**Background**

Mountain rescue and civil protection services need to get medicine, radios and rope to people whom a crew can't reach quickly. They are tendering for a long-range quadcopter that a pilot flies by the live picture from a nose camera. The maker builds small unmanned aircraft, about 2,000 of this type a year. It should be a middle-priced craft.

**Goals**

- Carry 6 kg as the rated load and 7 kg at most, slung underneath on 20 mm straps.
- Hover for at least 7 minutes with 6 kg.
- Give a total thrust of at least twice the greatest take-off weight.
- Hold control and picture over 15 km in clear line of sight.
- Let the pilot set the camera by hand from level to at least 35 degrees up.
- Let a crew change a broken arm or propeller in the field with hand tools, without opening the electronics.

**Constraints**

- 13 inch propeller class.
- Power comes from the services' own packs: two in parallel, each 8-cell lithium polymer, 8 Ah, 29.6 V nominal and 33.6 V full, 23 N for the pair. They are held by 20 mm straps and end in one XT90 anti-spark plug, which a gloved hand pulls off with up to 80 N.
- Ground stations use 915 MHz for control and 5.8 GHz analogue video. Antennas have SMA threads.
- Ready to fly, with propellers turning but without packs and load, the craft stays within 900 x 900 mm and 200 mm high.
- At most 2.5 kg without packs.
- Dry weather, up to 40 °C.
- The craft is assembled by hand, and the shop stocks no carbon fibre laminate.

# The design

**What four rotors must lift**

I budget 1.95 kg for the craft. With 2.3 kg of packs and 7 kg of load it takes off at 11.3 kg, so each rotor hovers at 11.3 x 9.81 / 4 = 27.7 N. Twice the weight asks 55 N. I size the structure for 75 N a rotor, the most I expect at full throttle. That is 2.7 times the weight, so the slung 69 N can pull with about 190 N.

**Where the discs and the body go**

Load underneath and packs on top keep the weight near the rotors' plane. The packs lie on a flat deck of 385 x 122 mm, and the electronics stand below it in an open cage. Dry weather allows that, and the boards get the air.

The motors stand on a 615 mm diagonal. Arms at 45 degrees would leave 105 mm between the left and right discs, for a nose 83 mm wide. I set them 40 degrees from the cross axis. That leaves 141 mm across and 65 mm between front and rear discs.

A one-piece frame would save screws, but one crash would scrap it all. Folding arms add a joint with play where the bending is greatest. I use four separate, equal arms, two of them turned over. Their roots butt at the centre between a floor plate and a clamp plate.

**Arms without carbon**

Aluminium plate has twice the density of phenolic laminate. Glass-epoxy would be stiffer, but would add about 4 x 75 cm³ x 0.5 g/cm³ = 150 g in the arms alone. Phenolic laminate is light, insulates the boards and lets radio through, so I use it for arms and plates.

The arm is 22 x 9 mm. Where the plain section starts, 207 mm from the motor axis, full throttle gives 75 x 207 / (22 x 9² / 6) = 52 MPa, about half of what the laminate bears. Stiffness is the price. At about 8 GPa and 223 mm of free length the arm rises 75 x 223³ / (3 x 8,000 x 1,336) = 26 mm at full throttle, and about 10 mm in a full-load hover. The flight controller must be tuned for this soft arm.

**Propeller and motor, one rotor**

Each propeller has 330 mm diameter, 254 mm pitch and three blades. I estimate 6,500 rpm and 0.63 N m for 27.7 N. Thrust grows with speed squared, so 55 N takes about 9,200 rpm. Two such blades would need about 11,200 rpm, close to the motor's unloaded 440 x 29.6 = 13,000 rpm, with little in hand for sagging packs.

A gearbox would add mass and wear, so the propeller sits directly on an outrunner with a 42 x 14 mm stator. At 0.0217 N m/A the hover takes 0.63 / 0.0217 = 29 A, against 40 A rated. The 80 A peak gives 1.7 N m nominally. Saturation may leave 1.54 N m, or 27.7 x 1.54 / 0.63 = 68 N.

Two 8 x 16 x 5 mm ball bearings stand either side of a shoulder in the motor base. Shaft collar, inner rings, a 13 mm spacer and a washer are drawn solid by one M4 screw, so lift passes from metal to metal. The bell lifts out when that screw is undone.

**Power and heat**

The XT90 plug is rated 90 A, and I allow 85 A for a full-load hover. That is a thin margin, and low packs use it up. A limit at 90 A would then make the craft sink, so from 90 A the flight controller calls the pilot to land and leaves the hover alone. It limits the total to 120 A continuously, 160 A for 10 s and 320 A for 2 s. There is no main fuse: disarming and the plug stop the motors. A lost link doesn't, as that would drop over 11 kg on anyone below. The flight controller then flies the craft home by satellite positioning, or lands it slowly before the packs run out. It can't see who is below, and both have to be tested.

The satellite receiver, 18 x 18 x 6 mm, is taped to the deck's nose. Under the packs it would be blind, and at the tail it would sit above the video transmitter; here it is 260 mm in front of that. Its wires go straight down through a slot in the deck, and 300 mm of the deck's length stay free for the packs. How well it receives beside them has to be tested.

The speed controller has four channels of 40 A continuous and 80 A for seconds. At 4 x 40 A I estimate 34 W of loss. The board and a finned aluminium sink under it should shed 1.4 W/K in flight, so the board runs 34 / 1.4 = 24 K above the air. Eight capacitors steady the supply. Both boards stand on silicone dampers, which keep motor vibration from the gyroscope.

**Camera, plug and antennas**

Two side plates hold the camera on M2 pivot screws. A second screw on each side runs in an arc slot, whose ends stop the tilt at 0 and 40 degrees. Nylon patches keep the screws tight after each change.

The plug leans back 40 degrees in an open cradle at the tail. A strap with two screws closes it, so plug and deck part without unsoldering. A rib in the plug's grip groove takes the 80 N.

The video antenna leans back 45 degrees from a flexible tail mount. The control whip hangs low on the left, more than 20 mm under the rear propeller's blades.

**How 2,000 a year are made**

Arms and plates are routed from sheet, which needs no tooling and lets the outline follow the loads. Inside corners are rounded or relieved for the cutter. Posts, motor bases, bell caps, shafts, spacers and flux rings are turned, so their seats are concentric. Bases and caps are then milled.

Propellers in polycarbonate, the plug holder in glass-filled nylon, the tail mount in TPU and the dampers in silicone repay small moulds. The heat sink is cut from an extrusion. The two circuit boards are etched in FR4, and their parts are placed and reflowed. Stators, magnets, bearings, camera, radios, plug, capacitors, load straps and fasteners are bought.

**Leads**

Three 4 mm motor leads lie side by side on each arm, under a cloth wrap and two sleeves. The two 6.8 mm battery leads are tied to the rear inner posts. A tug at the plug then doesn't reach the solder pads.

**Assembly and repair**

The arms lie on the floor plate. The clamp plate, with press nuts and inner posts already in it, goes on top, and M4 screws close the sandwich from below. Motors, boards, transmitter, camera and tail mount follow. The deck, with the satellite receiver on it, is plugged to the flight controller and closes the cage with 12 countersunk screws; plug, antennas and propellers come last.

To change an arm, the crew cuts the wrap and undoes four motor screws, two M4 screws and one M3 screw, all from below. The motor stays on its leads. A new motor needs the deck off, the boards lifted and a soldering iron.

**Check against the brief**

- Load of 6 kg, 7 kg at most: to be tested. If half the 190 N hangs on the 6 mm bar beside a floor window, it sees 95 x 26 / 4 / 9 = 69 MPa. If one strap tightens first and takes all 190 N, that becomes 137 MPa, more than the roughly 100 MPa the laminate bears, so the bar must be made wider before the test.
- 20 mm straps: met. The shortest pack slot is 24.5 mm long and the load windows leave at least 23 mm between the arms.
- Hover of 7 minutes: to be tested. 16 Ah x 0.8 / 85 A gives 9 minutes.
- Thrust of twice the weight: to be tested. 4 x 68 / 111 gives 2.4, but twice the weight draws about 85 x 2^1.5 = 240 A, which the current limits allow for 2 s only. Whether that is long enough has to be asked of the services.
- Range of 15 km: to be tested, with a 3 W video transmitter.
- Radio bands and SMA threads: met, with a 915 MHz receiver, a 5.8 GHz transmitter and two SMA jacks.
- Camera: met, 0 to 40 degrees.
- Field repair: met for arms and propellers, each propeller being held by one M8 nut; not offered for motors.
- 13 inch class: met, 330 mm.
- Packs and plug: the XT90 fits; the 80 N pull is to be tested. The packs' size isn't given, so their fit on the 300 mm of free deck isn't shown until the services state it.
- Size: met, 801 x 725 mm over the discs and 166 mm to the antenna's top.
- Mass: to be weighed. A rough sum of the pieces is 2.24 kg, above my 1.95 kg budget but under 2.5 kg. It raises the 7 kg hover to 28.4 N a rotor and about 88 A, just under the plug's 90 A. Packs down to 3.3 V a cell raise that to 88 x 29.6 / 26.4 = 99 A, where a 90 A limit would make the craft sink. The 120 A limit leaves (120 / 99)^(2/3) = 1.14 times the hover's thrust for the landing, which the flight controller calls for from 90 A; the plug's heating at 99 A and 120 A is to be tested. Both are above its rating, so with 7 kg the call must come early enough to land before the packs sag to 88 x 29.6 / 90 = 28.9 V, or the craft needs a second plug, which the services would have to agree to.
- 40 °C: to be tested; the board would reach about 64 °C at 4 x 40 A. Dry weather: met; nothing is sealed.
- Volume: met by the choice of processes. Assembly by hand: met. No carbon laminate: met. Price: not costed; parts and labour must be added up to show whether the craft is middle-priced.

The soft arms are the main weakness. If tuning can't keep the craft steady on them, they must be cut from glass-epoxy, at the cost of those 150 g. Screws alone locate the arms, clamp plate, motors and transmitter, so a motor may sit about 1 mm off its place. The camera plates' tabs have little lead-in, so their 0.5 mm corners must be made rounder.  The craft has no legs: it stands on the arm screws' heads, so a load on short straps would have to be hooked on in the hover or with the craft held up. Either way hands would come close to turning propellers. Each craft is therefore to come with two 20 mm load straps, 2 m long, which aren't in the model yet. The load lies in front of the nose, 0.7 m from the craft's centre, and is hooked on with the plug out. The straps run to it between the left and right discs. They must stay slack until the craft is above the load, or they would tip the craft at take-off; it can climb (2² - 0.7²)^(1/2) = 1.9 m before they pull. Their jerk on the floor plate, the load's swing and the slack's distance from the propellers have to be tested. At the far end the pilot sets the load down, lands beside it with the straps slack and disarms before anyone comes near to unhook it. On a lost link the craft can't choose a place beside the load: it may come down on it and tip over. Nor may the flight controller take the load's touchdown for its own and stop the motors 2 m up. Both landings have to be tested with a load. If the craft tips, it needs a hook that the flight controller can open.

I won't release the craft until the flight home and the landing on a lost link, the landing from 90 A, and the take-off and landing with a load on slack straps have been tested.

design.py (build123d, millimetres) builds the pieces and their assembly, and ends with product, the parts list, where each made piece names the folder of its shop programs. Its other words: bodies: what moves as one, the first standing still; joins: how the copies of a body hold; joints: a tree, each at 0 in the pose drawn; holds_by: the pair that keeps a setting, or hand, or load; flexible: thin and springy; stops: copies that meet at the end of a range; cables: drawn only; order: each copy with the way it comes from, and how far; show: about six seconds of the product at work; in_place: wound, tied or threaded where it sits; carries: the load of its use; yearly: how many are made in a year; spec: the ratings, loads, sizes and flows of such a product; drives: what moves each axis; tools: tool points with their payload; balances: it walks, flies, swims or balances; tolerances: datums, sizes and fits that matter, by piece. Part 1 of 2:

FILE: design.py
"""Long-range FPV quadcopter, 13 inch. The nose points to -y, the craft's left side to +x."""

import math

from build123d import *


# ---------------------------------------------------------------- layout
DIAGONAL = 615
ARM_ANGLE = 40  # from the cross axis
REACH = DIAGONAL / 2
CORNERS = {"front left": (1, -1), "front right": (-1, -1), "rear right": (-1, 1), "rear left": (1, 1)}
BLADE_ANGLES = {"front left": -119, "front right": 53, "rear right": 27, "rear left": 50}
CLOCKWISE = ("front left", "rear right")  # seen from above; the diagonals turn opposite ways, so the rear left is anticlockwise

# ---------------------------------------------------------------- fasteners
M2_CLEAR, M3_CLEAR, M4_CLEAR = 2.2, 3.2, 4.2
PITCH = {2: 0.4, 3: 0.5, 4: 0.7, 8: 1.25}
BUTTON = {3: (5.7, 1.65, 2), 4: (7.6, 2.2, 2.5)}  # ISO 7380: head, its height, key
SUNK_D = 6.72  # ISO 10642 M3 head
PRESS_NUT_HOLE, PRESS_NUT_D, PRESS_NUT_H, PRESS_NUT_SHANK = 6.4, 8.74, 2, 1.5  # M4 broaching nut, type KF2
PRESS_NUT_KNURL = 6.48  # its teeth reach 6.8 and cut into the laminate

# ---------------------------------------------------------------- frame
FLOOR_T, ARM_T, CLAMP_T, DECK_T = 3, 9, 3, 2.5
CAGE_H = 62
FLOOR_Z = BUTTON[4][1]  # the craft stands on the heads of the arm screws
ARM_Z = FLOOR_Z + FLOOR_T
CLAMP_Z = ARM_Z + ARM_T
BAY_Z = CLAMP_Z + CLAMP_T
DECK_Z = ARM_Z + CAGE_H
TOP_Z = DECK_Z + DECK_T

NOSE_POST, TAIL_POST = (26.5, -181), (25, 191)
OUTER_POST, INNER_POST = (55, 63), (23.5, 66)
LONG_POST_D, SHORT_POST_D = 9, 8
LONG_POST_H, SHORT_POST_H = CAGE_H, DECK_Z - BAY_Z
POST_THREAD, POST_DRILL, POST_CHAMFER = 11, 14, 0.4  # M3 at each end

# Left halves of the outlines, nose to tail: x, y, corner radius
NOSE = [(0, -179, 0), (10, -179, 30), (25, -188.5, 5), (32.5, -185, 5), (31.5, -153, 8), (41.5, -143, 6)]
DECK_EDGE = NOSE + [(41, -86, 14), (61, -69, 7), (61, 68, 7), (40, 82, 14), (40, 127, 6), (30.5, 137, 8), (31, 197, 5),
                    (18.5, 197, 2), (18.5, 184, 1.5), (13, 184, 1.5), (13, 161, 4), (0, 161, 0)]
FLOOR_EDGE = NOSE + [(42, -97, 20), (65, -75, 8), (66, -54, 12), (55, -22, 50), (55, 22, 50), (66, 54, 12), (65, 75, 8), (40, 97, 20),
                     (40, 164, 6), (30.5, 174, 8), (31, 197, 5), (19, 197, 5), (11, 189, 12), (0, 189, 0)]
CLAMP_EDGE = [(0, -79, 0), (50, -79, 12), (64, -70, 8), (65, -54, 12), (54, -22, 50), (54, 22, 50), (65, 54, 12), (64, 70, 8), (50, 79, 12), (0, 79, 0)]

STRAP_SLOT_W = 3.5
DECK_SLOTS = [  # on both sides: from, to, width
    ((54.5, -55), (54.5, -34), STRAP_SLOT_W), ((54.5, -15), (54.5, 10), STRAP_SLOT_W), ((54.5, 27), (54.5, 51), STRAP_SLOT_W),
    ((33.5, -138), (33.5, -74), STRAP_SLOT_W), ((32, 73), (32, 124), STRAP_SLOT_W),
    ((39.5, -28), (39.5, -17), 3), ((39.5, -3), (39.5, 14), 3), ((9, 148), (20, 148), 5)]
DECK_CENTRE_SLOTS = [((0, -54), (0, -31), 4), ((0, 26), (0, 50), 4), ((-4, -131), (4, -131), 3), ((-4, -144), (4, -144), 3)]
DECK_WINDOWS = [  # on both sides
    [(34.5, -31, 1.4), (34.5, 23, 1.4), (21.5, 10, 3), (21.5, -17, 3)],
    [(7, -46.5, 1.4), (7, -52.5, 1.4), (27, -51, 3), (35, -46, 1.4), (31, -42, 1.4), (23, -45.5, 6)],
    [(3.5, -63, 1.4), (16.5, -73, 1.4), (9, -79, 1.4), (4, -71, 3)],
    [(3, 61, 1.4), (15, 70, 1.4), (9, 75.5, 1.4), (3.5, 68, 3)],
    [(3.8, -17, 6), (9, -26.5, 1.4), (12.5, -24, 1.4), (7.3, -16, 3), (7.3, 11, 3), (12.5, 19, 1.4), (9, 21.5, 1.4), (3.8, 12, 6)]]
DECK_BOWS = [  # left halves of the two cross windows
    [(0, -81.5, 0), (12, -81.5, 6), (19, -78.5, 3), (27, -80, 1.4), (19, -88.5, 4), (0, -88.5, 0)],
    [(0, 78, 0), (12, 78, 6), (18, 74, 2), (25.5, 76, 1.4), (18, 85, 4), (0, 85, 0)]]
DECK_PIN_HOLES = [(9.5, -131), (10.5, -171), (9, 100), (9, 121)]
PIN_HOLE_D = 2
FLOOR_WINDOWS = [(0, -120, 28, 52), (0, 148, 20, 34), (0, 105, 22, 36), (0, 53, 30, 54), (0, -55, 30, 58)]  # x, y, width, length
FLOOR_SIDE_WINDOWS = [(40, 0, 18, 26)]  # for the straps of the load
CLAMP_WINDOWS = [(0, 47, 30, 44), (0, -47, 30, 44), (37, 0, 22, 24), (-37, 0, 22, 24)]
WINDOW_R = 3.5
DRIVER_HOLE_D = 6.5  # reaches the inner posts' screws through the floor
KEY_HOLE_D = 4.2  # lets a key through floor and arm to hold a stack screw

ARM_W = 22
ARM_SCREWS = (28, 74)  # from the centre
ROOT_GAP = 0.05  # each side of the faces at which the roots butt
ROOT_BLUNT = 14
ARM_FLARE = [(100, ARM_W / 2, 12), (86, 19, 8), (76, 19, 8), (62, ARM_W / 2, 20)]  # round the outer post's screw
MOTOR_PAD = [(-36, ARM_W / 2, 25), (-14, 23.5, 8), (0, 17.5, 8), (14, 24, 8), (41.5, 0, 6)]  # from the motor's axis
MOTOR_SQUARE = 25  # standard motor pattern, four M4 on 25 x 25
SHAFT_HOLE_D = 10

# ---------------------------------------------------------------- camera
CAMERA_Y, CAMERA_Z = -146, 28.3
CAMERA_TILT, TILT_MAX = 16, 40
CAMERA_SIDE, CAMERA_DEPTH, CAMERA_GAP = 38, 24, 42
LENS_D, LENS_FRONT, GLASS_D = 31, 41, 22
LOCK_R = 13  # second screw, below the pivot
CAMERA_SCREW_L = 6
CHEEK_T = 2.5
CHEEK_FRONT, CHEEK_REAR = -157, -88
CHEEK_TOP_TABS, CHEEK_FOOT_TABS, TAB_L = (-135,), (-146, -100), 7
TAB_PLAY, TAB_GRIP = 0.1, 0.04  # the tabs are tight lengthwise in the floor; the deck drops over them
TAB_RELIEF, SLOT_RELIEF = 1.1, 0.8
CHEEK_PINCH = 0.1  # taller than the posts, so that the deck screws clamp both plates
CHEEK_NOTCH = (-137, -110, 3)
CHEEK_WINDOW = [(-152, 35, 1.5), (-140, 35, 1.5), (-140, 53, 1.5), (-152, 61, 1.5)]
VENT_AT, VENT_D, VENT_PITCH = (-118, 28), 4, 6

# ---------------------------------------------------------------- motor 4214, 440 rpm/V; heights from the top of the arm
STATOR_D, STATOR_H, STATOR_Z, STATOR_BORE, TEETH = 42, 14, 12.5, 19, 12
YOKE_D, TOOTH_W, SHOE_T, SHOE_GAP = 24.2, 4, 1.3, 2
COIL_H, COIL_TURNS, COIL_FROM = 21, 4, 12.6
LINKS_R, LINKS_Z, LINKS_SECTION = 17.5, 8.3, (4.6, 3.6)  # clear of the motor screws' tips
GLUE_GAP = 0.04
BASE_D, BASE_T, BASE_HUB_D, LEG_W, LEG_FILLET = 44, 5, 21.5, 8, 4
BEARING_BORE, BEARING_D, BEARING_W, INNER_RING_D = 8, 16, 5, 10.6  # 688 ZZ
BEARING_SEAT = BEARING_D + 0.02  # bonded with retaining compound
JOURNAL_D = BEARING_BORE - 0.01  # slides in the bearings, so that the bell lifts out
COLUMN_TOP, LOWER_BEARING_Z, SHOULDER_BORE = 27.5, 4.5, 14.5
LEAD_IN = 0.3
BELL_D, RING_Z, RING_H = 50, 12, 18
RING_BORE = 46  # a wall of 2 carries the magnets' flux below the steel's knee
CAP_Z = RING_Z + RING_H
SEAT_Z, SEAT_D = 38, 22
CROWN = [(SEAT_D / 2, SEAT_Z), (SEAT_D / 2 + 1, SEAT_Z - 1), (BELL_D / 2 - 1, CAP_Z + 3), (BELL_D / 2, CAP_Z + 2)]
CAP_SKIRT, CAP_UNDER, CAP_FLAT_D = 0.8, 3, 28  # the cap's underside
SPIGOT_BORE, FINGER_Z = 43.6, 24.5
SPOKES, SPOKE_W, VENT_INNER, VENT_OUTER, VENT_R = 6, 4.5, 12.6, 21.6, 2.1
BELL_TURN = 20  # against its propeller
MAGNETS, MAGNET_W, MAGNET_PLAY, AIR_GAP = 14, 7.6, 0.1, 0.4
HUB_BORE, HUB_PRESS, HUB_SEAT_TOP = 9, 0.04, SEAT_Z - 0.5  # pressed with the bearings' retaining compound
COLLAR_D, STUD_Z, SHAFT_TOP, STUD_CHAMFER = 10.5, 49, 64.5, 0.8
# The bell screw draws collar, upper inner ring, spacer, lower inner ring and washer solid, so the lift passes from metal to metal.
# The spacer is as long as the base's shoulder, and the bearings' width does not enter the end play
SPACER_Z = LOWER_BEARING_Z + BEARING_W
SPACER_L = COLUMN_TOP - BEARING_W - SPACER_Z
SPACER_D, SPACER_BORE, SPACER_RIM_D, SPACER_RIM_H, SPACER_NOSE = 10.4, 8.1, 13.6, 1.5, 1.5  # the rim centres it until the shaft is in
SPACER_BAND = 0.02  # each way, on the spacer's length and on both faces of the shoulder: the bearings' end play takes that up
SHAFT_Z = LOWER_BEARING_Z + 0.3  # it ends short of the washer
SHAFT_THREAD, SHAFT_DRILL, HOLLOW_D, HOLLOW_DEPTH = 9, 16, 4, 30
END_WASHER_D, END_WASHER_T = 12, 1

# ---------------------------------------------------------------- propeller
PROP_D, PROP_PITCH, BLADES = 330, 254, 3
WASHOUT, ROOT_EASE = 58, 24  # the twist eases off inside the first radius, and turns back to half inside the second
ROOT_FILLET = 1.8  # the root bears 9 MPa in a full-load hover and 20 at full throttle
HUB_D, HUB_H, PROP_BORE, HUB_DRAFT = 25, 14, 8.03, 1
PROP_NUT_H, PROP_NUT_COLLAR = 7.6, 3.5
BLADE_Z, BLADE_EDGE = 5.6, 0.6
BLADE_ROWS = [  # radius, leading edge, trailing edge, thickness
    (8, 7, -6, 6.2), (18, 9.5, -8.5, 5.5), (32, 12.3, -11.3, 4.4), (50, 14, -13, 3.4), (75, 14, -12.5, 2.6), (100, 13, -11, 2.2),
    (125, 11, -8.5, 1.8), (145, 8.5, -7, 1.5), (156, 5.5, -6, 1.3), (162, 2, -5.4, 1.2), (PROP_D / 2, -2, -5, 1)]
POCKET_INNER, POCKET_OUTER, POCKET_DEPTH, POCKET_RIB = 6.3, 10, 11, 2  # coring under the hub

# ---------------------------------------------------------------- boards
STACK = (46, 35)
BOARD_T, BOARD_R, BOARD_L = 1.6, 6, 84
ESC_W, FC_W = 116, 108
DAMPER_D, DAMPER_NECK, DAMPER_BORE, DAMPER_END = 10, 7, 3, 5.4
DAMPER_SPIGOT, DAMPER_SQUEEZE = 0.75, 0.5  # one damper enters each face of a board; the lock nut goes one turn past touching
TIER_H = 2 * DAMPER_END + BOARD_T
NUT_H = 2.4
STACK_Z = BAY_Z + NUT_H
ESC_Z = STACK_Z + DAMPER_END
FC_Z = ESC_Z + TIER_H
PAD_X, PAD_PITCH = 55, 8.6
PHASE_YS = [PAD_PITCH * k for k in (1.5, 2.5, 3.5)]
BATTERY_PAD = (13, 37)
SOCKET_Y, SOCKET_H = 38.6, 1.5  # JST SH sockets on the front and rear edges
HARNESS_X, CAMERA_SOCKET_X, VIDEO_SOCKET_X, RADIO_SOCKET_X, SATELLITE_SOCKET_X = 0, 32, -32, 32, -32
CAPACITOR_D, CAPACITOR_L, CAPACITOR_WIRE, CAPACITOR_PITCH = 10, 16, 0.6, 5  # two for each channel
CAPACITOR_XS, CAPACITOR_PAD_Y, CAPACITOR_Y = (23, 34), 38.6, 43.5  # soldered under the board's front and rear edges
CUSHION_AT, CUSHION = (28.5, 52), (20, 12, 3)  # foam tape that takes the capacitors' weight off their leads
SINK_W, SINK_L, SINK_BASE, SINK_FILM = 80, 64, 1.1, 0.25  # heat sink under the speed controller
FIN_T, FIN_H, FIN_XS = 1, 4.6, (2, 6, 10, 14, 27.5, 31.5, 35.5, 39.5)  # the lane between 14 and 27.5 clears the inner arm screws
VTX_Y, VTX_W, VTX_L, VTX_H, VTX_FOOT, VTX_SQUARE = 146, 60, 48, 20, 3, 30.5
RECEIVER_AT, RECEIVER = (23, 104), (15, 24, 5)
SATELLITE_AT, SATELLITE, SATELLITE_WIRE_Y = (0, -151), (18, 18, 6), -144  # on the deck's nose, over the slot that its wires pass

# ---------------------------------------------------------------- tail
PLUG_AT, PLUG_LEAN = (195, 75), 40  # y, z of the holder's mouth
# The plug has the sizes of an Amass XT90H-M, so that stock packs fit it
PLUG_W, PLUG_T, PLUG_KEY, PLUG_OUT, PLUG_IN, POLE_X, PIN_D = 20.8, 10.2, 3, 16, 6, 5.45, 4.5
SHROUD_L, SHROUD_T, CUP_D, CUP_L, SHEATH_L = 11, 1, 6, 7, 12  # the sheath covers the solder cups
GRIP_Z, GRIP_H, GRIP_DEPTH, GRIP_LINES = -3, 4, 0.5, (2.5, 5)
HOLDER_W, HOLDER_WAIST, HOLDER_WALL, HOLDER_DRAFT, HOLDER_FOOT_T, HOLDER_SCREW = 41, 36, 2.4, 1, 4, (19, 171)
HOLDER_DEPTH, HOLDER_SKIRT, PLUG_PLAY = 10, 18, 0.15
CRADLE_DRAFT = 3  # the mould's halves shut on each other in line with the cradle's walls
HOLDER_HEEL, HOLDER_FOOT_W, HOLDER_FOOT_TAPER = (14.4, 188), 11.6, 20  # pulling the battery off bends each foot to 37 MPa; their outline
STRAP_H, STRAP_GAP, STRAP_SCREW = 8, 0.4, (14.4, -5)  # the strap bears on the plug, not on the holder
STRAP_SCREW_D, STRAP_SCREW_L, STRAP_PILOT, STRAP_PILOT_L = 2.9, 9.5, 2.4, 9
MOUNT_TOP, SLEEVE_H, SLEEVE_D, SLEEVE_GRIP, MOUNT_T = 54, 12, 13, 0.3, 3
SMA_AT, ANTENNA_LEAN, TONGUE_W, TONGUE_TIP = (217, 33), 45, 16, 2
BRIDGE_W, BRIDGE_H, TONGUE_CORE = 6, 11, (8.4, 14, 12)  # the tongue's coring: width, length, distance from the jack
# Each jack's hexagon sits in a closed pocket; in Shore 64 D its flats bear an SMA's 0.6 N m at 20 MPa or less
HEX_H, HEX_GRIP, EAR_D = 4, 0.1, 15
SMA_D, SMA_PITCH, SMA_HOLE, SMA_AF, SMA_BARREL, SMA_NUT_T = 6.35, 0.706, 6.6, 8, 10.5, 1.6  # SMA, 1/4-36
SMA_WASHER_D, SMA_WASHER_T, COUPLING_L, KNUCKLE_D, KNUCKLE_L = 10.2, 0.5, 6.5, 8, 5
SWIVEL_LIP, SWIVEL_NECK = 0.7, 4.4  # inside the coupling nut
ANTENNA_L, STALK_D, RADOME_D, RADOME_L, RADOME_SEAM = 182, 5, 14, 17, 6
EAR_AT, WHIP_L, WHIP_DROOP, WHIP_SWEEP = (32, 203), 72, 11, -8

# ---------------------------------------------------------------- leads
LEAD_D, LEAD_PITCH, BATTERY_LEAD_D, WIRE_D, CAMERA_SUPPLY_D = 4, 4.1, 6.8, 0.9, 1.6
SLEEVE_WALL, LEAD_SLEEVE_L, LEAD_SLEEVES = 0.6, 20, (143, 266)
LEAD_Z = SLEEVE_WALL + LEAD_PITCH / 2
WRAP_FROM, WRAP_L, WRAP_T = 104, 26, 1.5
TIE_Z, TIE_W, TIE_T, TIE_HEAD = 34, 3.6, 1.2, (4.6, 6.4, 6.2)  # each battery lead is tied to an inner post
TIE_LEAN = 45  # the loop crosses the upright post and the level lead aslant
TAIL_END = 21  # the winding's ends, from the motor's axis

UP = (Align.CENTER, Align.CENTER, Align.MIN)
DOWN = (Align.CENTER, Align.CENTER, Align.MAX)


# ================================================================ helpers
def both(point):
    return [(s * point[0], point[1]) for s in (1, -1)]


def four(point):
    return [(sx * point[0], sy * point[1]) for sx, sy in CORNERS.values()]


def turned(point, angle):
    v = Vector(*point).rotate(Axis.Z, angle)
    return v.X, v.Y


def rounded(corners):
    """A face through corners (x, y, radius)."""
    ends = []
    for before, (x, y, r), after in zip(corners[-1:] + corners[:-1], corners, corners[1:] + corners[:1]):
        p = Vector(x, y)
        a, b = (Vector(*before[:2]) - p).normalized(), (Vector(*after[:2]) - p).normalized()
        half = math.acos(max(-1, min(1, a.dot(b)))) / 2
        run = r / math.tan(half)
        ends.append((p + a * run, p + (a + b).normalized() * (r / math.sin(half) - r), p + b * run) if r else (p,))
    with BuildSketch() as face:
        with BuildLine():
            for this, following in zip(ends, ends[1:] + ends[:1]):
                if len(this) == 3:
                    ThreePointArc(*this)
                Line(this[-1], following[0])
        make_face()
    return face.sketch


def mirrored(corners):
    return [(-x, y, r) for x, y, r in reversed(corners)]


def symmetric(half):
    """A face from its left half, which starts and ends on the centre line."""
    return rounded(half[1:-1] + mirrored(half[1:-1]))


def slot(start, end, width):
    with BuildSketch() as face:
        SlotCenterPoint(((start[0] + end[0]) / 2, (start[1] + end[1]) / 2), end, width)
    return face.sketch


def lathed(points):
    """The half section (r, z) of a round piece."""
    with BuildSketch(Plane.XZ) as section:
        with BuildLine():
            Polyline(*points, close=True)
        make_face()
    return section.sketch


def drill_point(d):
    return d / 2 / math.tan(math.radians(59))


def tab_slots(tabs, length):
    """Their ends are square; the cutter's reliefs lie in the flanks."""
    with BuildSketch() as slots:
        with Locations(*[p for y in tabs for p in both(((CAMERA_GAP + CHEEK_T) / 2, y))]):
            Rectangle(CHEEK_T + TAB_PLAY, length)
            with GridLocations(CHEEK_T + TAB_PLAY, length - 2 * SLOT_RELIEF, 2, 2):
                Circle(SLOT_RELIEF)
    return slots.sketch


LONG_POSTS = both(NOSE_POST) + both(TAIL_POST)
ARM_SCREW_PLACES = [p for u in ARM_SCREWS for p in four(turned((u, 0), ARM_ANGLE))]
MOTOR_SCREW_PLACES = four((MOTOR_SQUARE / 2, MOTOR_SQUARE / 2))
VTX_SCREW_PLACES = [(x, VTX_Y + y) for x, y in four((VTX_SQUARE / 2, VTX_SQUARE / 2))]


# ================================================================ frame
def make_floor_plate():
    with BuildPart() as plate:
        with BuildSketch():
            add(symmetric(FLOOR_EDGE))
            for x, y, width, length in FLOOR_WINDOWS + FLOOR_SIDE_WINDOWS:
                with Locations(*set(both((x, y)))):
                    RectangleRounded(width, length, WINDOW_R, mode=Mode.SUBTRACT)
            add(tab_slots(CHEEK_FOOT_TABS, TAB_L - TAB_GRIP), mode=Mode.SUBTRACT)
        extrude(amount=FLOOR_T)
        with Locations(*LONG_POSTS, *four(OUTER_POST), *VTX_SCREW_PLACES):
            Hole(M3_CLEAR / 2)
        with Locations(*ARM_SCREW_PLACES):
            Hole(M4_CLEAR / 2)
        with Locations(*four(INNER_POST)):
            Hole(DRIVER_HOLE_D / 2)
        with Locations(*four(STACK)):
            Hole(KEY_HOLE_D / 2)
    return plate.part


def make_clamp_plate():
    with BuildPart() as plate:
        with BuildSketch():
            add(symmetric(CLAMP_EDGE))
            for x, y, width, length in CLAMP_WINDOWS:
                with Locations((x, y)):
                    RectangleRounded(width, length, WINDOW_R, mode=Mode.SUBTRACT)
        extrude(amount=CLAMP_T)
        with Locations(*four(OUTER_POST), *four(INNER_POST)):
            Hole(M3_CLEAR / 2)
        with Locations(*ARM_SCREW_PLACES):
            Hole(PRESS_NUT_HOLE / 2)
        with Locations(*[Pos(x, y) * Rot(180, 0, 0) for x, y in four(STACK)]):
            CounterSinkHole(M3_CLEAR / 2, SUNK_D / 2, counter_sink_angle=90)
    return plate.part


def make_deck():
    with BuildPart() as deck:
        with BuildSketch():
            add(symmetric(DECK_EDGE))
            for start, end, width in DECK_SLOTS:
                for a, b in zip(both(start), both(end)):
                    add(slot(a, b, width), mode=Mode.SUBTRACT)
            for start, end, width in DECK_CENTRE_SLOTS:
                add(slot(start, end, width), mode=Mode.SUBTRACT)
            for corners in DECK_WINDOWS:
                add([rounded(corners), rounded(mirrored(corners))], mode=Mode.SUBTRACT)
            for half in DECK_BOWS:
                add(symmetric(half), mode=Mode.SUBTRACT)
            add(tab_slots(CHEEK_TOP_TABS, TAB_L + TAB_PLAY), mode=Mode.SUBTRACT)
        extrude(amount=DECK_T)
        with Locations(*[(x, y, DECK_T) for x, y in LONG_POSTS + four(OUTER_POST) + four(INNER_POST)]):
            CounterSinkHole(M3_CLEAR / 2, SUNK_D / 2, counter_sink_angle=90)
        with Locations(*both(HOLDER_SCREW)):
            Hole(M3_CLEAR / 2)
        with Locations(*[p for hole in DECK_PIN_HOLES for p in both(hole)]):
            Hole(PIN_HOLE_D / 2)
    return deck.part


def make_arm():
    """Along x from the craft's centre; two of the four lie turned over."""
    half, a = ARM_W / 2, math.radians(ARM_ANGLE)
    on_cross = lambda x: turned((x, ROOT_GAP), -ARM_ANGLE)
    on_keel = lambda y: turned((ROOT_GAP, y), -ARM_ANGLE)
    pad = [(REACH + u, v, r) for u, v, r in MOTOR_PAD]
    outline = [(*on_cross(ROOT_BLUNT / 2), 1), (*on_cross((half + ROOT_GAP * math.cos(a)) / math.sin(a)), 2),
               *[(u, -v, r) for u, v, r in pad], *pad[-2::-1], *ARM_FLARE,
               (*on_keel((half + ROOT_GAP * math.sin(a)) / math.cos(a)), 2), (*on_keel(ROOT_BLUNT / 2), 1)]
    with BuildPart() as arm:
        extrude(rounded(outline), amount=ARM_T, dir=(0, 0, 1))
        with Locations(*[(u, 0) for u in ARM_SCREWS], *[(REACH + u, v) for u, v in MOTOR_SCREW_PLACES]):
            Hole(M4_CLEAR / 2)
        with Locations(turned(OUTER_POST, -ARM_ANGLE)):
            Hole(M3_CLEAR / 2)
        with Locations(turned(STACK, -ARM_ANGLE)):
            Hole(KEY_HOLE_D / 2)
        with Locations((REACH, 0)):
            Hole(SHAFT_HOLE_D / 2)
    return arm.part


def make_camera_plate():
    """Drawn flat: x is the craft's y, y the craft's z."""
    foot, middle, top = ARM_Z - CHEEK_PINCH / 2, ARM_Z + CAGE_H / 2, DECK_Z + CHEEK_PINCH / 2
    with BuildPart() as cheek:
        with BuildSketch():
            add(rounded([(CHEEK_FRONT, foot, 1), (CHEEK_REAR, foot, 1), (CHEEK_REAR, ARM_Z + 12, 6), (CHEEK_REAR - 8, middle, 20),
                         (CHEEK_REAR, DECK_Z - 12, 6), (CHEEK_REAR, top, 1), (CHEEK_FRONT, top, 1)]))
            for tabs, z, height in ((CHEEK_TOP_TABS, top, DECK_T), (CHEEK_FOOT_TABS, foot, FLOOR_T)):
                for y in tabs:
                    with Locations((y, z)):
                        RectangleRounded(TAB_L, 2 * height - 0.4, 0.5)
                        with Locations(*both((TAB_L / 2 + TAB_RELIEF, 0))):
                            Circle(TAB_RELIEF, mode=Mode.SUBTRACT)  # relief for the cutter
            with Locations(((CHEEK_NOTCH[0] + CHEEK_NOTCH[1]) / 2, foot)):
                RectangleRounded(CHEEK_NOTCH[1] - CHEEK_NOTCH[0], 2 * CHEEK_NOTCH[2], 2, mode=Mode.SUBTRACT)
            add(rounded(CHEEK_WINDOW), mode=Mode.SUBTRACT)
            with BuildLine(mode=Mode.PRIVATE) as swing:
                CenterArc((CAMERA_Y, CAMERA_Z), LOCK_R, -90 - TILT_MAX, TILT_MAX)
            SlotArc(swing.edge(), M2_CLEAR, mode=Mode.SUBTRACT)  # its ends stop the tilt
        extrude(amount=CHEEK_T, dir=(0, 0, 1))
        with Locations((CAMERA_Y, CAMERA_Z)):
            Hole(M2_CLEAR / 2)
        with Locations(VENT_AT):
            Hole(VENT_D / 2)
            for pitches, start in ((1, 30), (math.sqrt(3), 0), (2, 30)):
                with PolarLocations(pitches * VENT_PITCH, 6, start):
                    Hole(VENT_D / 2)
    return cheek.part


def post(d, height):
    core, c = (3 - PITCH[3]) / 2, POST_CHAMFER
    end = [(0, POST_DRILL + drill_point(2 * core)), (core, POST_DRILL), (core, POST_THREAD), (1.5, POST_THREAD), (1.5, 0), (d / 2 - c, 0), (d / 2, c)]
    with BuildPart() as part:
        revolve(lathed(end + [(r, height - z) for r, z in reversed(end)]), Axis.Z)
    return part.part


def make_long_post():
    return post(LONG_POST_D, LONG_POST_H)


def make_short_post():
    return post(SHORT_POST_D, SHORT_POST_H)


# ================================================================ motor
def base_legs():
    with BuildSketch() as legs:
        Circle(BASE_HUB_D / 2 + 1)
        for angle in (45, -45):
            Rectangle(BASE_D + 6, LEG_W, rotation=angle)
        fillet([v for v in legs.vertices() if Vector(v).length < BASE_HUB_D], LEG_FILLET)
    return legs.sketch


def make_motor_base():
    seat, column, bore, c = BEARING_SEAT / 2, (STATOR_BORE - GLUE_GAP) / 2, SHOULDER_BORE / 2, LEAD_IN
    lower, upper = LOWER_BEARING_Z + BEARING_W, COLUMN_TOP - BEARING_W
    with BuildPart() as base:
        revolve(lathed([(seat + c, 0), (BASE_D / 2, 0), (BASE_D / 2, BASE_T - c), (BASE_D / 2 - c, BASE_T), (BASE_HUB_D / 2, BASE_T), (BASE_HUB_D / 2, STATOR_Z),
                        (column, STATOR_Z), (column, COLUMN_TOP - c), (column - c, COLUMN_TOP), (seat + c, COLUMN_TOP), (seat, COLUMN_TOP - c),
                        (seat, upper), (bore, upper), (bore, lower), (seat, lower), (seat, c)]), Axis.Z)
        extrude(base_legs(), amount=COLUMN_TOP, mode=Mode.INTERSECT)
        with Locations(*MOTOR_SCREW_PLACES):
            Hole(4 / 2)
    return base.part


def bell_window():
    with BuildSketch() as window:
        Circle(VENT_OUTER)
        Circle(VENT_INNER, mode=Mode.SUBTRACT)
        with PolarLocations(VENT_OUTER, SPOKES, 180 / SPOKES):
            Rectangle(2 * VENT_OUTER, SPOKE_W, mode=Mode.SUBTRACT)
        fillet(window.vertices().filter_by(lambda v: abs(v.Y) > 0.01), VENT_R)
    return window.sketch


def make_bell_cap():
    spigot, c = (RING_BORE - GLUE_GAP) / 2, LEAD_IN
    with BuildPart() as cap:
        revolve(lathed([(HUB_BORE / 2, SEAT_Z), *CROWN, (BELL_D / 2, CAP_Z), (spigot, CAP_Z),
                        (spigot, FINGER_Z + c), (spigot - c, FINGER_Z), (SPIGOT_BORE / 2, FINGER_Z), (SPIGOT_BORE / 2, CAP_Z + CAP_SKIRT),
                        (CAP_FLAT_D / 2, CAP_Z + CAP_UNDER), (HUB_BORE / 2 + c, CAP_Z + CAP_UNDER), (HUB_BORE / 2, CAP_Z + CAP_UNDER + c)]), Axis.Z)
        extrude(bell_window(), amount=SEAT_Z, mode=Mode.SUBTRACT)
        with Locations((0, 0, STATOR_Z + STATOR_H)):
            with PolarLocations(RING_BORE / 2 - 1, MAGNETS):
                Box(6, MAGNET_W + MAGNET_PLAY, 5, align=DOWN, mode=Mode.SUBTRACT)  # the fingers left between space the magnets
    return cap.part


def make_flux_ring():
    inner, outer, c = RING_BORE / 2, BELL_D / 2, LEAD_IN
    with BuildPart() as ring:
        revolve(lathed([(inner, RING_Z), (outer - c, RING_Z), (outer, RING_Z + c), (outer, CAP_Z - c), (outer - c, CAP_Z), (inner + c, CAP_Z), (inner, CAP_Z - c)]), Axis.Z)
    return ring.part


def make_motor_shaft():
    journal, seat, core, c = JOURNAL_D / 2, (HUB_BORE + HUB_PRESS) / 2, (4 - PITCH[4]) / 2, LEAD_IN
    collar_top, seat_top, floor = CAP_Z + CAP_UNDER, HUB_SEAT_TOP, SHAFT_TOP - HOLLOW_DEPTH
    with BuildPart() as shaft:
        revolve(lathed([(0, SHAFT_Z + SHAFT_DRILL + drill_point(2 * core)), (core, SHAFT_Z + SHAFT_DRILL), (core, SHAFT_Z + SHAFT_THREAD), (2, SHAFT_Z + SHAFT_THREAD), (2, SHAFT_Z),
                        (journal - c, SHAFT_Z), (journal, SHAFT_Z + c), (journal, COLUMN_TOP), (COLLAR_D / 2, COLUMN_TOP), (COLLAR_D / 2, collar_top), (seat, collar_top),
                        (seat, seat_top + 4 - seat), (4, seat_top), (4, SHAFT_TOP - STUD_CHAMFER), (4 - STUD_CHAMFER, SHAFT_TOP),
                        (HOLLOW_D / 2, SHAFT_TOP), (HOLLOW_D / 2, floor), (0, floor - drill_point(HOLLOW_D))]), Axis.Z)
    return shaft.part


def make_bearing_spacer():
    bore, body, rim, c = SPACER_BORE / 2, SPACER_D / 2, SPACER_RIM_D / 2, LEAD_IN
    rim_top = SPACER_L - SPACER_NOSE
    with BuildPart() as spacer:
        revolve(lathed([(bore, 0), (body, 0), (body, rim_top - SPACER_RIM_H), (rim, rim_top - SPACER_RIM_H), (rim, rim_top), (body, rim_top),
                        (body, SPACER_L), (bore + c, SPACER_L), (bore, SPACER_L - c)]), Axis.Z)
    return spacer.part


def make_stator_core():
    with BuildPart() as core:
        with BuildSketch(Plane.XY.offset(STATOR_Z)):
            Circle(STATOR_D / 2)
            Circle(STATOR_D / 2 - SHOE_T, mode=Mode.SUBTRACT)
            with PolarLocations(STATOR_D / 2, TEETH, 180 / TEETH):
                Rectangle(4 * SHOE_T, SHOE_GAP, mode=Mode.SUBTRACT)
            with PolarLocations((STATOR_D + STATOR_BORE) / 4, TEETH):
                Rectangle((STATOR_D - STATOR_BORE) / 2 - SHOE_T, TOOTH_W)
            Circle(YOKE_D / 2)
            Circle(STATOR_BORE / 2, mode=Mode.SUBTRACT)
        extrude(amount=STATOR_H)
    return core.part


def make_stator_winding():
    """Twelve coils, the ring of their links below them, and three ends."""
    turn = (STATOR_D / 2 - SHOE_T - 0.6 - COIL_FROM) / COIL_TURNS
    with BuildPart() as coil:
        for k in range(COIL_TURNS):
            r = COIL_FROM + k * turn
            width = 2 * r * math.tan(math.pi / TEETH) - 0.4
            with BuildSketch(Plane.YZ.offset(r)):
                with Locations((0, STATOR_Z + STATOR_H / 2)):
                    SlotOverall(COIL_H - (k % 2), width, rotation=90)
                    Rectangle(TOOTH_W, STATOR_H, mode=Mode.SUBTRACT)
            extrude(amount=turn)
    with BuildPart() as winding:
        with PolarLocations(0, TEETH):
            add(coil.part)
        with BuildSketch(Plane.XZ):
            with Locations((LINKS_R, LINKS_Z)):
                RectangleRounded(*LINKS_SECTION, 1.3)
        revolve(axis=Axis.Z)
        for k in (-1, 0, 1):
            with Locations((-TAIL_END, k * LEAD_PITCH, LEAD_Z)):
                Box(6, 2.2, 2.2, align=(Align.MIN, Align.CENTER, Align.CENTER))
                with Locations((TAIL_END - LINKS_R + 0.2, 0, 0)):
                    Box(1.6, 1.6, LINKS_Z - LEAD_Z, align=UP)
    return winding.part


def make_magnet():
    with BuildPart() as magnet:
        with BuildSketch(Plane.XY.offset(STATOR_Z)):
            Circle((RING_BORE - GLUE_GAP) / 2)
            Circle(STATOR_D / 2 + AIR_GAP, mode=Mode.SUBTRACT)
            Rectangle(RING_BORE, MAGNET_W, align=(Align.MIN, Align.CENTER), mode=Mode.INTERSECT)
        extrude(amount=STATOR_H)
    return magnet.part


# ================================================================ propeller
def blade_slope(r):
    return PROP_PITCH / (2 * math.pi * (r ** 4 + WASHOUT ** 4) ** 0.25) * (1 - math.exp(-(r / ROOT_EASE) ** 2) / 2)


def blade(hand):
    """One blade along x. hand 1 leads toward +y, and so lifts when it turns anticlockwise."""
    stations = (0, 0.04, 0.14, 0.32, 0.55, 0.78, 1)
    fullness = (0, 0.45, 0.82, 1, 0.85, 0.5, 0)
    with BuildPart() as part:
        for r, lead, trail, thick in BLADE_ROWS:
            chord = [lead + (trail - lead) * s for s in stations]
            swell = (thick - BLADE_EDGE) * math.hypot(1, blade_slope(r))
            upper, lower = ([(hand * y, BLADE_Z + y * blade_slope(r) + side * (BLADE_EDGE / 2 + share * swell * f)) for y, f in zip(chord, fullness)]
                            for side, share in ((1, 0.75), (-1, 0.25)))
            with BuildSketch(Plane.YZ.offset(r)):
                with BuildLine():
                    add([Edge.make_spline([Vector(p) for p in face], parameters=[s ** 0.7 for s in stations]) for face in (upper, lower)])
                    Line(upper[0], lower[0])
                    Line(upper[-1], lower[-1])
                make_face()
        loft()
    return part.part


def hub_pockets():
    with BuildSketch() as pockets:
        Circle(POCKET_OUTER)
        Circle(POCKET_INNER, mode=Mode.SUBTRACT)
        with PolarLocations(POCKET_OUTER, 2 * BLADES):
            Rectangle(2 * POCKET_OUTER, POCKET_RIB, mode=Mode.SUBTRACT)
        fillet(pockets.vertices(), 0.8)
    return pockets.sketch


def propeller(hand, bored=True):
    lean = math.tan(math.radians(HUB_DRAFT))
    one = blade(hand)
    with BuildPart() as prop:
        section = lathed([(0, 0), (HUB_D / 2 - lean * BLADE_Z, 0), (HUB_D / 2, BLADE_Z), (HUB_D / 2 - lean * (HUB_H - BLADE_Z), HUB_H), (0, HUB_H)])
        revolve(section.rotate(Axis.Z, 180 / BLADES), Axis.Z)
        with PolarLocations(0, BLADES):
            add(one)
        fillet([e for e in prop.edges().filter_by(GeomType.BSPLINE) if math.hypot(e.center().X, e.center().Y) < HUB_D / 2 + 0.1], ROOT_FILLET)
        extrude(hub_pockets(), amount=POCKET_DEPTH, taper=HUB_DRAFT, mode=Mode.SUBTRACT)
        if bored:
            Hole(PROP_BORE / 2)
    return prop.part


def make_propeller_ccw():
    return propeller(1)


def make_propeller_cw():
    return propeller(-1)


# ================================================================ boards and their dampers
def board(width):
    with BuildPart() as part:
        with BuildSketch():
            RectangleRounded(width, BOARD_L, BOARD_R)
        extrude(amount=BOARD_T)
        with Locations(*four(STACK)):
            Hole(DAMPER_NECK / 2)
    return part.part


def make_speed_controller():
    return board(ESC_W)


def make_flight_controller():
    return board(FC_W)


def make_damper():
    """Its shoulder is z = 0; the spigot above it enters the board."""
    neck, c = DAMPER_NECK / 2, LEAD_IN
    with BuildPart() as damper:
        revolve(lathed([(0, -DAMPER_END), (DAMPER_D / 2, -DAMPER_END), (DAMPER_D / 2, 0), (neck, 0), (neck, DAMPER_SPIGOT - c), (neck - c, DAMPER_SPIGOT), (0, DAMPER_SPIGOT)]), Axis.Z)
        fillet(damper.edges().filter_by(GeomType.CIRCLE).sort_by(Axis.Z)[0], 1.5)
        Hole(DAMPER_BORE / 2)
    return damper.part


def sink_section():
    """Corners (x, z, radius); the flat back is z = 0 and the fins hang under it."""
    root, tip, corners = -SINK_BASE, -SINK_BASE - FIN_H, []
    for x in sorted(s * x for x in FIN_XS for s in (1, -1)):
        corners += [(x - FIN_T / 2, root, 0.4), (x - FIN_T / 2, tip, 0.4), (x + FIN_T / 2, tip, 0.4), (x + FIN_T / 2, root, 0.4)]
    return [(-SINK_W / 2, 0, 0.4), *corners[1:-1], (SINK_W / 2, 0, 0.4)]


def make_heat_sink():
    with BuildPart() as sink:
        with BuildSketch(Plane.XZ):
            add(rounded(sink_section()))
        extrude(amount=SINK_L / 2, both=True)
    return sink.part


def make_thermal_film():
    with BuildPart() as film:
        Box(SINK_W, SINK_L, SINK_FILM, align=UP)
    return film.part


# ================================================================ tail
PLUG_PLACE = Pos(0, *PLUG_AT) * Rot(-PLUG_LEAN, 0, 0)
SMA_PLACE = Pos(0, *SMA_AT) * Rot(-ANTENNA_LEAN, 0, 0)
EAR_PLACE = Pos(*EAR_AT, MOUNT_TOP - HEX_H - MOUNT_T) * Rot(180, 0, 0)
MOUNT_PLACE = Pos(0, TAIL_POST[1], MOUNT_TOP)
HOLDER_DECK = Plane(PLUG_PLACE.inverse() * Pos(0, 0, TOP_Z))  # the deck's top, as the holder sees it
STRAP_PLACE = PLUG_PLACE * Pos(0, PLUG_T / 2, STRAP_SCREW[1]) * Rot(-90, 0, 0)
HOLDER_FRONT, HOLDER_BACK = -PLUG_T / 2 - HOLDER_WALL, PLUG_T / 2 - STRAP_GAP
MOUNT_TONGUE = Plane(MOUNT_PLACE.inverse() * SMA_PLACE)


def plug_section(play=0):
    """Two corners are cut off, so that the battery's half fits one way only."""
    w, t, key = PLUG_W / 2 + play, PLUG_T / 2 + play, PLUG_KEY + 0.6 * play
    return rounded([(-w, -t, 1), (w - key, -t, 1), (w, key - t, 1), (w, t - key, 1), (w - key, t, 1), (-w, t, 1)])


def make_plug_holder(drilled=True):
    """A cradle, open to the rear; its mouth is z = 0. The ends and feet rest on the deck, and the middle hangs in the deck's notch."""
    front, back, floor = (Plane.XZ.offset(-y) for y in (HOLDER_FRONT, HOLDER_BACK, -PLUG_T / 2))
    lean = (HOLDER_BACK - HOLDER_FRONT) * math.tan(math.radians(HOLDER_DRAFT))
    with BuildPart() as holder:
        for plane, less in ((back, 0), (front, 2 * lean)):
            with BuildSketch(plane):
                with Locations((0, -HOLDER_SKIRT / 2)):
                    RectangleRounded(HOLDER_W - less, HOLDER_SKIRT - less, 2 - less / 2)
        loft()
        split(bisect_by=HOLDER_DECK)
        for plane, less in ((front, 0), (back, 2 * lean)):
            with BuildSketch(plane):
                with Locations((0, -HOLDER_DEPTH / 2 - 1)):
                    RectangleRounded(HOLDER_WAIST - less, HOLDER_DEPTH - 2 - less, 1.2 - less / 2)
        loft()
        with BuildSketch(HOLDER_DECK):
            for toe, heel in zip(both(HOLDER_SCREW), both(HOLDER_HEEL)):
                add(slot(toe, heel, HOLDER_FOOT_W))
        extrude(amount=HOLDER_FOOT_T, taper=HOLDER_FOOT_TAPER)
        with BuildSketch(floor):
            Rectangle(PLUG_W + 2 * PLUG_PLAY, 3 * HOLDER_SKIRT)
        extrude(amount=-PLUG_T, taper=-CRADLE_DRAFT, mode=Mode.SUBTRACT)
        with BuildSketch(floor):
            with Locations((0, GRIP_Z)):
                Rectangle(PLUG_W - 2 * PLUG_KEY - 1, GRIP_H - PLUG_PLAY)  # lies in the plug's grip, and takes the push and pull of the battery's half
        extrude(amount=0.05 - GRIP_DEPTH)
        with BuildSketch(back):
            with Locations(*both(STRAP_SCREW)):
                Circle(STRAP_PILOT / 2)
        extrude(amount=STRAP_PILOT_L, taper=0.6, mode=Mode.SUBTRACT)
        if drilled:
            with Locations(*[HOLDER_DECK.location * Pos(x, y, HOLDER_FOOT_T) for x, y in both(HOLDER_SCREW)]):
                CounterSinkHole(M3_CLEAR / 2, SUNK_D / 2, HOLDER_FOOT_T, 90)
    return holder.part


def make_plug_strap():
    """Closes the cradle behind the plug"""
    with BuildPart() as strap:
        with BuildSketch():
            RectangleRounded(HOLDER_WAIST, STRAP_H, 2)
        extrude(amount=CLAMP_T)
        with Locations(*both((STRAP_SCREW[0], 0))):
            Hole(M3_CLEAR / 2)
    return strap.part


def jack_pocket(turn=0):
    with BuildSketch() as face:
        RegularPolygon((SMA_AF - HEX_GRIP) / 2, 6, major_radius=False, rotation=turn)
    return face.sketch


def make_tail_mount():
    """Its origin is on its top face, between the tail posts."""
    tongue_l = (MOUNT_TOP - SMA_AT[1]) / math.sin(math.radians(ANTENNA_LEAN))
    sleeves, ear = both((TAIL_POST[0], 0)), (EAR_AT[0], EAR_AT[1] - TAIL_POST[1])
    under, (core_w, core_l, core_from) = MOUNT_TONGUE.offset(-MOUNT_T), TONGUE_CORE
    with BuildPart() as mount:
        with BuildSketch(MOUNT_TONGUE):
            with Locations((0, TONGUE_TIP - tongue_l)):
                SlotCenterToCenter(2 * tongue_l, TONGUE_W, rotation=90)
            Circle(SMA_HOLE / 2, mode=Mode.SUBTRACT)
        extrude(amount=-MOUNT_T - HEX_H)
        for along in (-under.z_dir, (0, 0.03, -1)):  # the pocket's far end slopes, so that it draws from the mould
            with BuildSketch(under):
                add(jack_pocket(30))
            extrude(amount=2 * HEX_H, dir=along, mode=Mode.SUBTRACT)
        for drop, more in ((0, 0), (2 * HEX_H, 0.4)):
            with BuildSketch(Pos(0, 0, -drop) * under.location):
                with Locations((0, -core_from - core_l / 2)):
                    Rectangle(core_w + more, core_l + more)
        loft(mode=Mode.SUBTRACT)
        split(bisect_by=Plane.XY, keep=Keep.BOTTOM)
        split(bisect_by=Plane.XZ, keep=Keep.BOTTOM)
        with BuildSketch():
            with Locations((0, 0.5)):
                Rectangle(2 * TAIL_POST[0], BRIDGE_W)
        extrude(amount=-BRIDGE_H, taper=1)
        with BuildSketch():
            with Locations(*sleeves):
                Circle(SLEEVE_D / 2)
        extrude(amount=-SLEEVE_H, taper=1)
        with BuildSketch():
            add(slot(sleeves[0], ear, SLEEVE_D - 4))
        extrude(amount=-MOUNT_T - 2, taper=1)
        with BuildSketch():
            with Locations(ear):
                Circle(EAR_D / 2)
        extrude(amount=-MOUNT_T - HEX_H, taper=1)
        with BuildSketch():
            with Locations(ear):
                add(jack_pocket())
        extrude(amount=-HEX_H, mode=Mode.SUBTRACT)
        with Locations(ear):
            Hole(SMA_HOLE / 2, SLEEVE_H)
        with Locations(*sleeves):
            Hole((LONG_POST_D - SLEEVE_GRIP) / 2, SLEEVE_H)
    return mount.part


# ================================================================ bought units
def make_camera():
    """Looks along -y from its pivot."""
    front = Plane.XZ.offset(CAMERA_DEPTH / 2)
    with BuildPart() as camera:
        with BuildSketch(front):
            RectangleRounded(CAMERA_SIDE, CAMERA_SIDE, 4)
        extrude(amount=-CAMERA_DEPTH)
        chamfer(camera.faces().filter_by(Axis.Y).edges(), 1.5)
        with BuildSketch(Plane.YZ):
            add(slot((0, 0), (0, -LOCK_R), 7))
        extrude(amount=CAMERA_GAP / 2, both=True)
        with BuildSketch(Plane.XY):
            with BuildLine():
                r, y = LENS_D / 2, -LENS_FRONT
                Polyline((0, -CAMERA_DEPTH / 2), (r - 3, -CAMERA_DEPTH / 2), (r - 3, y + 20), (r - 0.5, y + 20), (r - 0.5, y + 15), (r - 2, y + 15), (r - 2, y + 12), (r, y + 10),
                         (r, y + 1), (r - 1, y), (GLASS_D / 2 + 0.8, y), (GLASS_D / 2, y + 1), (GLASS_D / 2, y + 3), (0, y + 3), close=True)
            make_face()
        revolve(axis=Axis.Y)
        with Locations(*[Pos(s * CAMERA_GAP / 2, 0, z) * Rot(0, s * 90, 0) for s in (1, -1) for z in (0, -LOCK_R)]):
            Hole(2 / 2, 4.5)
        with Locations((0, CAMERA_DEPTH / 2, 8)):
            Box(7, 3, 3.5)  # socket
    return camera.part


def make_camera_lens():
    y = -LENS_FRONT
    with BuildPart() as lens:
        with BuildSketch(Plane.XY):
            with BuildLine():
                Polyline((0, y - 1), (0, y + 3), (GLASS_D / 2, y + 3), (GLASS_D / 2, y + 1.5))
                TangentArc((0, y - 1), (GLASS_D / 2, y + 1.5), tangent=(1, 0))
            make_face()
        revolve(axis=Axis.Y)
    return lens.part


def make_video_transmitter():
    with BuildPart() as vtx:
        with BuildSketch(Plane.XY.offset(VTX_FOOT)):
            RectangleRounded(VTX_W, VTX_L, 3)
        extrude(amount=VTX_H - VTX_FOOT)
        with Locations((0, 0, VTX_H)):
            with GridLocations(5, 0, 11, 1):
                Box(3, VTX_L, 7, align=DOWN, mode=Mode.SUBTRACT)  # fins
        with GridLocations(VTX_SQUARE, VTX_SQUARE, 2, 2):
            Cylinder(3.5, VTX_FOOT, align=UP)
            Cylinder(3 / 2, 6, align=UP, mode=Mode.SUBTRACT)
        with Locations((0, VTX_L / 2, 7)):
            Cylinder(2, 6, rotation=(90, 0, 0))  # antenna socket
        with Locations((-20, -VTX_L / 2, 7)):
            Box(7, 3, 3.5)  # supply and video socket
    return vtx.part


def make_receiver():
    with BuildPart() as receiver:
        Box(*RECEIVER, align=UP)
        fillet(receiver.edges().filter_by(Axis.Y), 1.5)
    return receiver.part


def make_satellite_receiver():
    with BuildPart() as satellite:
        Box(*SATELLITE, align=UP)
        fillet(satellite.edges().filter_by(Axis.Z), 1)
    return satellite.part


def make_capacitor():
    """Lies along y; its leads' axes are at z = 0."""
    with BuildPart() as capacitor:
        with BuildSketch(Plane.XZ.offset(-CAPACITOR_Y)):
            Circle(CAPACITOR_D / 2)
        extrude(amount=-CAPACITOR_L)
        fillet(capacitor.edges().filter_by(GeomType.CIRCLE), 1)
        with BuildSketch(Plane.XZ.offset(-CAPACITOR_Y)):
            with Locations(*both((CAPACITOR_PITCH / 2, 0))):
                Rectangle(CAPACITOR_WIRE, CAPACITOR_WIRE)
        extrude(amount=CAPACITOR_Y - CAPACITOR_PAD_Y + 2)
    return capacitor.part


def make_cushion():
    with BuildPart() as cushion:
        Box(*CUSHION, align=UP)
    return cushion.part

def make_battery_plug():
    with BuildPart() as plug:
        with BuildSketch(Plane.XY.offset(-PLUG_IN)):
            add(plug_section())
        extrude(amount=PLUG_IN + PLUG_OUT)
        with BuildSketch(Plane.XY.offset(PLUG_OUT)):
            add(plug_section(-SHROUD_T))
        extrude(amount=-SHROUD_L, mode=Mode.SUBTRACT)
        for z, height in ((GRIP_Z, GRIP_H), *[(z, 1) for z in GRIP_LINES]):
            with Locations(*[(0, s * PLUG_T / 2, z) for s in (1, -1)]):
                Box(PLUG_W - 2 * PLUG_KEY, 2 * GRIP_DEPTH, height, mode=Mode.SUBTRACT)
        with Locations(*both((POLE_X, 0))):
            Hole(CUP_D / 2)
    return plug.part


def make_plug_pin():
    foot, root, tip = -PLUG_IN - CUP_L, PLUG_OUT - SHROUD_L, PLUG_OUT - 1.5
    with BuildPart() as pin:
        revolve(lathed([(0, foot), (CUP_D / 2, foot), (CUP_D / 2, root), (PIN_D / 2, root), (PIN_D / 2, tip - 1), (PIN_D / 2 - 1, tip), (0, tip)]), Axis.Z)
    return pin.part


def make_plug_sheath():
    with BuildPart() as sheath:
        with BuildSketch(Plane.XY.offset(-PLUG_IN)):
            add(plug_section())
            with Locations(*both((POLE_X, 0))):
                Circle(BATTERY_LEAD_D / 2 + 0.2, mode=Mode.SUBTRACT)
        extrude(amount=-SHEATH_L)
    return sheath.part


def hexagon(across):
    with BuildSketch() as face:
        RegularPolygon(across / 2, 6, major_radius=False)
    return face.sketch


def sma_jack(elbow):
    """The face of the mount is z = 0; the barrel stands out toward +z."""
    with BuildPart() as jack:
        with Locations((0, 0, -MOUNT_T)):
            Cylinder(SMA_D / 2, SMA_BARREL, align=UP)
        with BuildSketch(Plane.XY.offset(-MOUNT_T)):
            add(hexagon(SMA_AF))
        extrude(amount=-HEX_H)
        with Locations((0, 0, -MOUNT_T - HEX_H)):
            Cylinder(3 if elbow else 2.2, 6, align=DOWN)
            if elbow:
                with Locations((-3.5, 0, -3.5)):
                    Cylinder(1.5, 7, rotation=(0, 90, 0))
    return jack.part


def make_video_jack():
    return sma_jack(False)


def make_radio_jack():
    return sma_jack(True)


def make_jack_nut():
    with BuildPart() as nut:
        extrude(hexagon(SMA_AF), amount=SMA_NUT_T)
        Hole(SMA_D / 2)
    return nut.part


SMA_COUPLING_Z, SMA_FACE_Z = 2.5, SMA_BARREL - MOUNT_T


def make_antenna_plug():
    with BuildPart() as plug:
        with BuildSketch(Plane.XY.offset(SMA_COUPLING_Z)):
            add(hexagon(SMA_AF))
        extrude(amount=8)
        Cylinder(SMA_D / 2, SMA_FACE_Z, align=UP, mode=Mode.SUBTRACT)
        with Locations((0, 0, SMA_COUPLING_Z + 8)):
            Cylinder(3.2, 6, align=UP)
    return plug.part


def make_antenna_stalk():
    r, foot, neck = STALK_D / 2, SMA_COUPLING_Z + 14, ANTENNA_L - RADOME_L
    with BuildPart() as stalk:
        revolve(lathed([(0, foot), (r + 0.8, foot), (r + 0.8, foot + 20), (r, foot + 22), (r, neck - 9), (r + 1.5, neck - 7), (r + 1.5, neck), (0, neck)]), Axis.Z)
    return stalk.part


def make_antenna_head():
    with BuildPart() as head:
        with Locations((0, 0, ANTENNA_L)):
            Cylinder(RADOME_D / 2, RADOME_L, align=DOWN)
        fillet(head.edges().filter_by(GeomType.CIRCLE), 2)
        r, seam = RADOME_D / 2, ANTENNA_L - RADOME_L + RADOME_SEAM
        revolve(lathed([(r + 0.5, seam - 1), (r - 0.5, seam), (r + 0.5, seam + 1)]), Axis.Z, mode=Mode.SUBTRACT)  # where its cap meets its base
    return head.part


def make_coupling_nut():
    """Turns freely on the radio antenna's neck, so the whip stands still while it is screwed on."""
    with BuildPart() as nut:
        with BuildSketch(Plane.XY.offset(SMA_COUPLING_Z)):
            add(hexagon(SMA_AF))
        extrude(amount=COUPLING_L)
        Cylinder(SMA_D / 2, SMA_FACE_Z + SWIVEL_LIP, align=UP, mode=Mode.SUBTRACT)
        Hole(SWIVEL_NECK / 2 + 0.05)
    return nut.part


def make_radio_antenna():
    """A whip on a right-angle knuckle, whose lip the coupling nut draws against the jack; it hangs upside down."""
    way = Vector(math.cos(math.radians(WHIP_DROOP)), 0, math.sin(math.radians(WHIP_DROOP)))
    lip, neck, knuckle = SMA_D / 2 - 0.2, SWIVEL_NECK / 2, SMA_COUPLING_Z + COUPLING_L + 0.1
    root = Plane((0, 0, knuckle + 2), z_dir=way)
    with BuildPart() as antenna:
        with Locations((0, 0, knuckle)):
            Cylinder(KNUCKLE_D / 2, KNUCKLE_L, align=UP)
        fillet(antenna.edges().filter_by(GeomType.CIRCLE), 0.5)
        revolve(lathed([(0, SMA_FACE_Z), (lip, SMA_FACE_Z), (lip, SMA_FACE_Z + SWIVEL_LIP), (neck, SMA_FACE_Z + SWIVEL_LIP), (neck, knuckle), (0, knuckle)]), Axis.Z)
        for start, end, d in ((0, 9, 3), (9, WHIP_L - 18, 1.8), (WHIP_L - 18, WHIP_L, 3.6)):
            with BuildSketch(root.offset(start)):
                Circle(d / 2)
            extrude(amount=end - start)
    return antenna.part


def make_lead_tie():
    """Round a post, which passes through the origin, and the lead on its -x side. The head lies beyond the lead, clear of the signal wires."""
    r, lean = SHORT_POST_D / 2, math.radians(TIE_LEAN)
    length, width = SHORT_POST_D + BATTERY_LEAD_D, SHORT_POST_D / math.cos(lean) + TIE_W * math.tan(lean)
    with BuildPart() as tie:
        with BuildSketch():
            with Locations((-BATTERY_LEAD_D / 2, 0)):
                RectangleRounded(length + 2 * TIE_T, width + 2 * TIE_T, r + TIE_T)
                RectangleRounded(length, width, r, mode=Mode.SUBTRACT)
        extrude(amount=TIE_W / 2, both=True)
        with Locations((r - length - TIE_T / 2, 0)):
            Box(*TIE_HEAD, align=(Align.MAX, Align.CENTER, Align.CENTER))
    return tie.part


def make_arm_wrap():
    """Round the arm and its three leads; z = 0 is the top of the arm."""
    w, lead, top = ARM_W / 2, 1.5 * LEAD_PITCH + 0.5, LEAD_Z + LEAD_PITCH / 2
    inside = [(-w, -ARM_T), (w, -ARM_T), (w, 0), (lead, top), (-lead, top), (-w, 0)]
    with BuildPart() as wrap:
        with BuildSketch(Plane.YZ):
            Polygon(*inside, align=None)
            offset(amount=WRAP_T)
            Polygon(*inside, align=None, mode=Mode.SUBTRACT)
        extrude(amount=WRAP_L)
    return wrap.part


def make_lead_sleeve():
    with BuildPart() as sleeve:
        with BuildSketch(Plane.YZ):
            with Locations((0, LEAD_Z)):
                SlotCenterToCenter(2 * LEAD_PITCH, 2 * LEAD_Z)
                SlotCenterToCenter(2 * LEAD_PITCH, LEAD_PITCH, mode=Mode.SUBTRACT)
        extrude(amount=LEAD_SLEEVE_L)
    return sleeve.part


# ================================================================ standard parts
def screw(d, length, head, key, key_depth):
    """head: its half section from the shank up to the axis."""
    with BuildPart() as part:
        revolve(lathed([(0, -length), (d * 0.39, -length), (d / 2, d * 0.11 - length), *head]), Axis.Z)
        with BuildSketch(Plane.XY.offset(head[-1][1])):
            add(hexagon(key))
        extrude(amount=-key_depth, mode=Mode.SUBTRACT)
    return part.part


def button_screw(d, length):
    head, high, key = BUTTON[d]
    return screw(d, length, [(d / 2, 0), (head / 2, 0), (head / 2, high * 0.15), (head * 0.455, high * 0.4), (head * 0.35, high * 0.77), (key * 0.62, high), (0, high)], key, high * 0.6)


def sunk_screw(length):
    return screw(3, length, [(1.5, 1.5 - SUNK_D / 2), (SUNK_D / 2, 0), (0, 0)], 2, 1.3)


def make_camera_screw():
    return screw(2, CAMERA_SCREW_L, [(1, 0), (1.9, 0), (1.9, 1.8), (1.75, 2), (0, 2)], 1.5, 1.1)


def nut(d, across, high, collar=0, flange=0):
    corner = across / math.sqrt(3)
    with BuildPart() as part:
        extrude(hexagon(across), amount=high)
        revolve(lathed([(0, 0), (across / 2, 0), (corner, (corner - across / 2) * 0.7), (corner, high - (corner - across / 2) * 0.7), (across / 2, high), (0, high)]), Axis.Z, mode=Mode.INTERSECT)
        if collar:
            revolve(lathed([(0, high), (across * 0.48, high), (across * 0.48, high + collar * 0.6), (across * 0.4, high + collar), (0, high + collar)]), Axis.Z)
        if flange:
            revolve(lathed([(0, 0), (flange / 2, 0), (flange / 2, 1.2), (across / 2 - 0.2, 2.6), (0, 2.6)]), Axis.Z)
        Hole(d / 2)
    return part.part
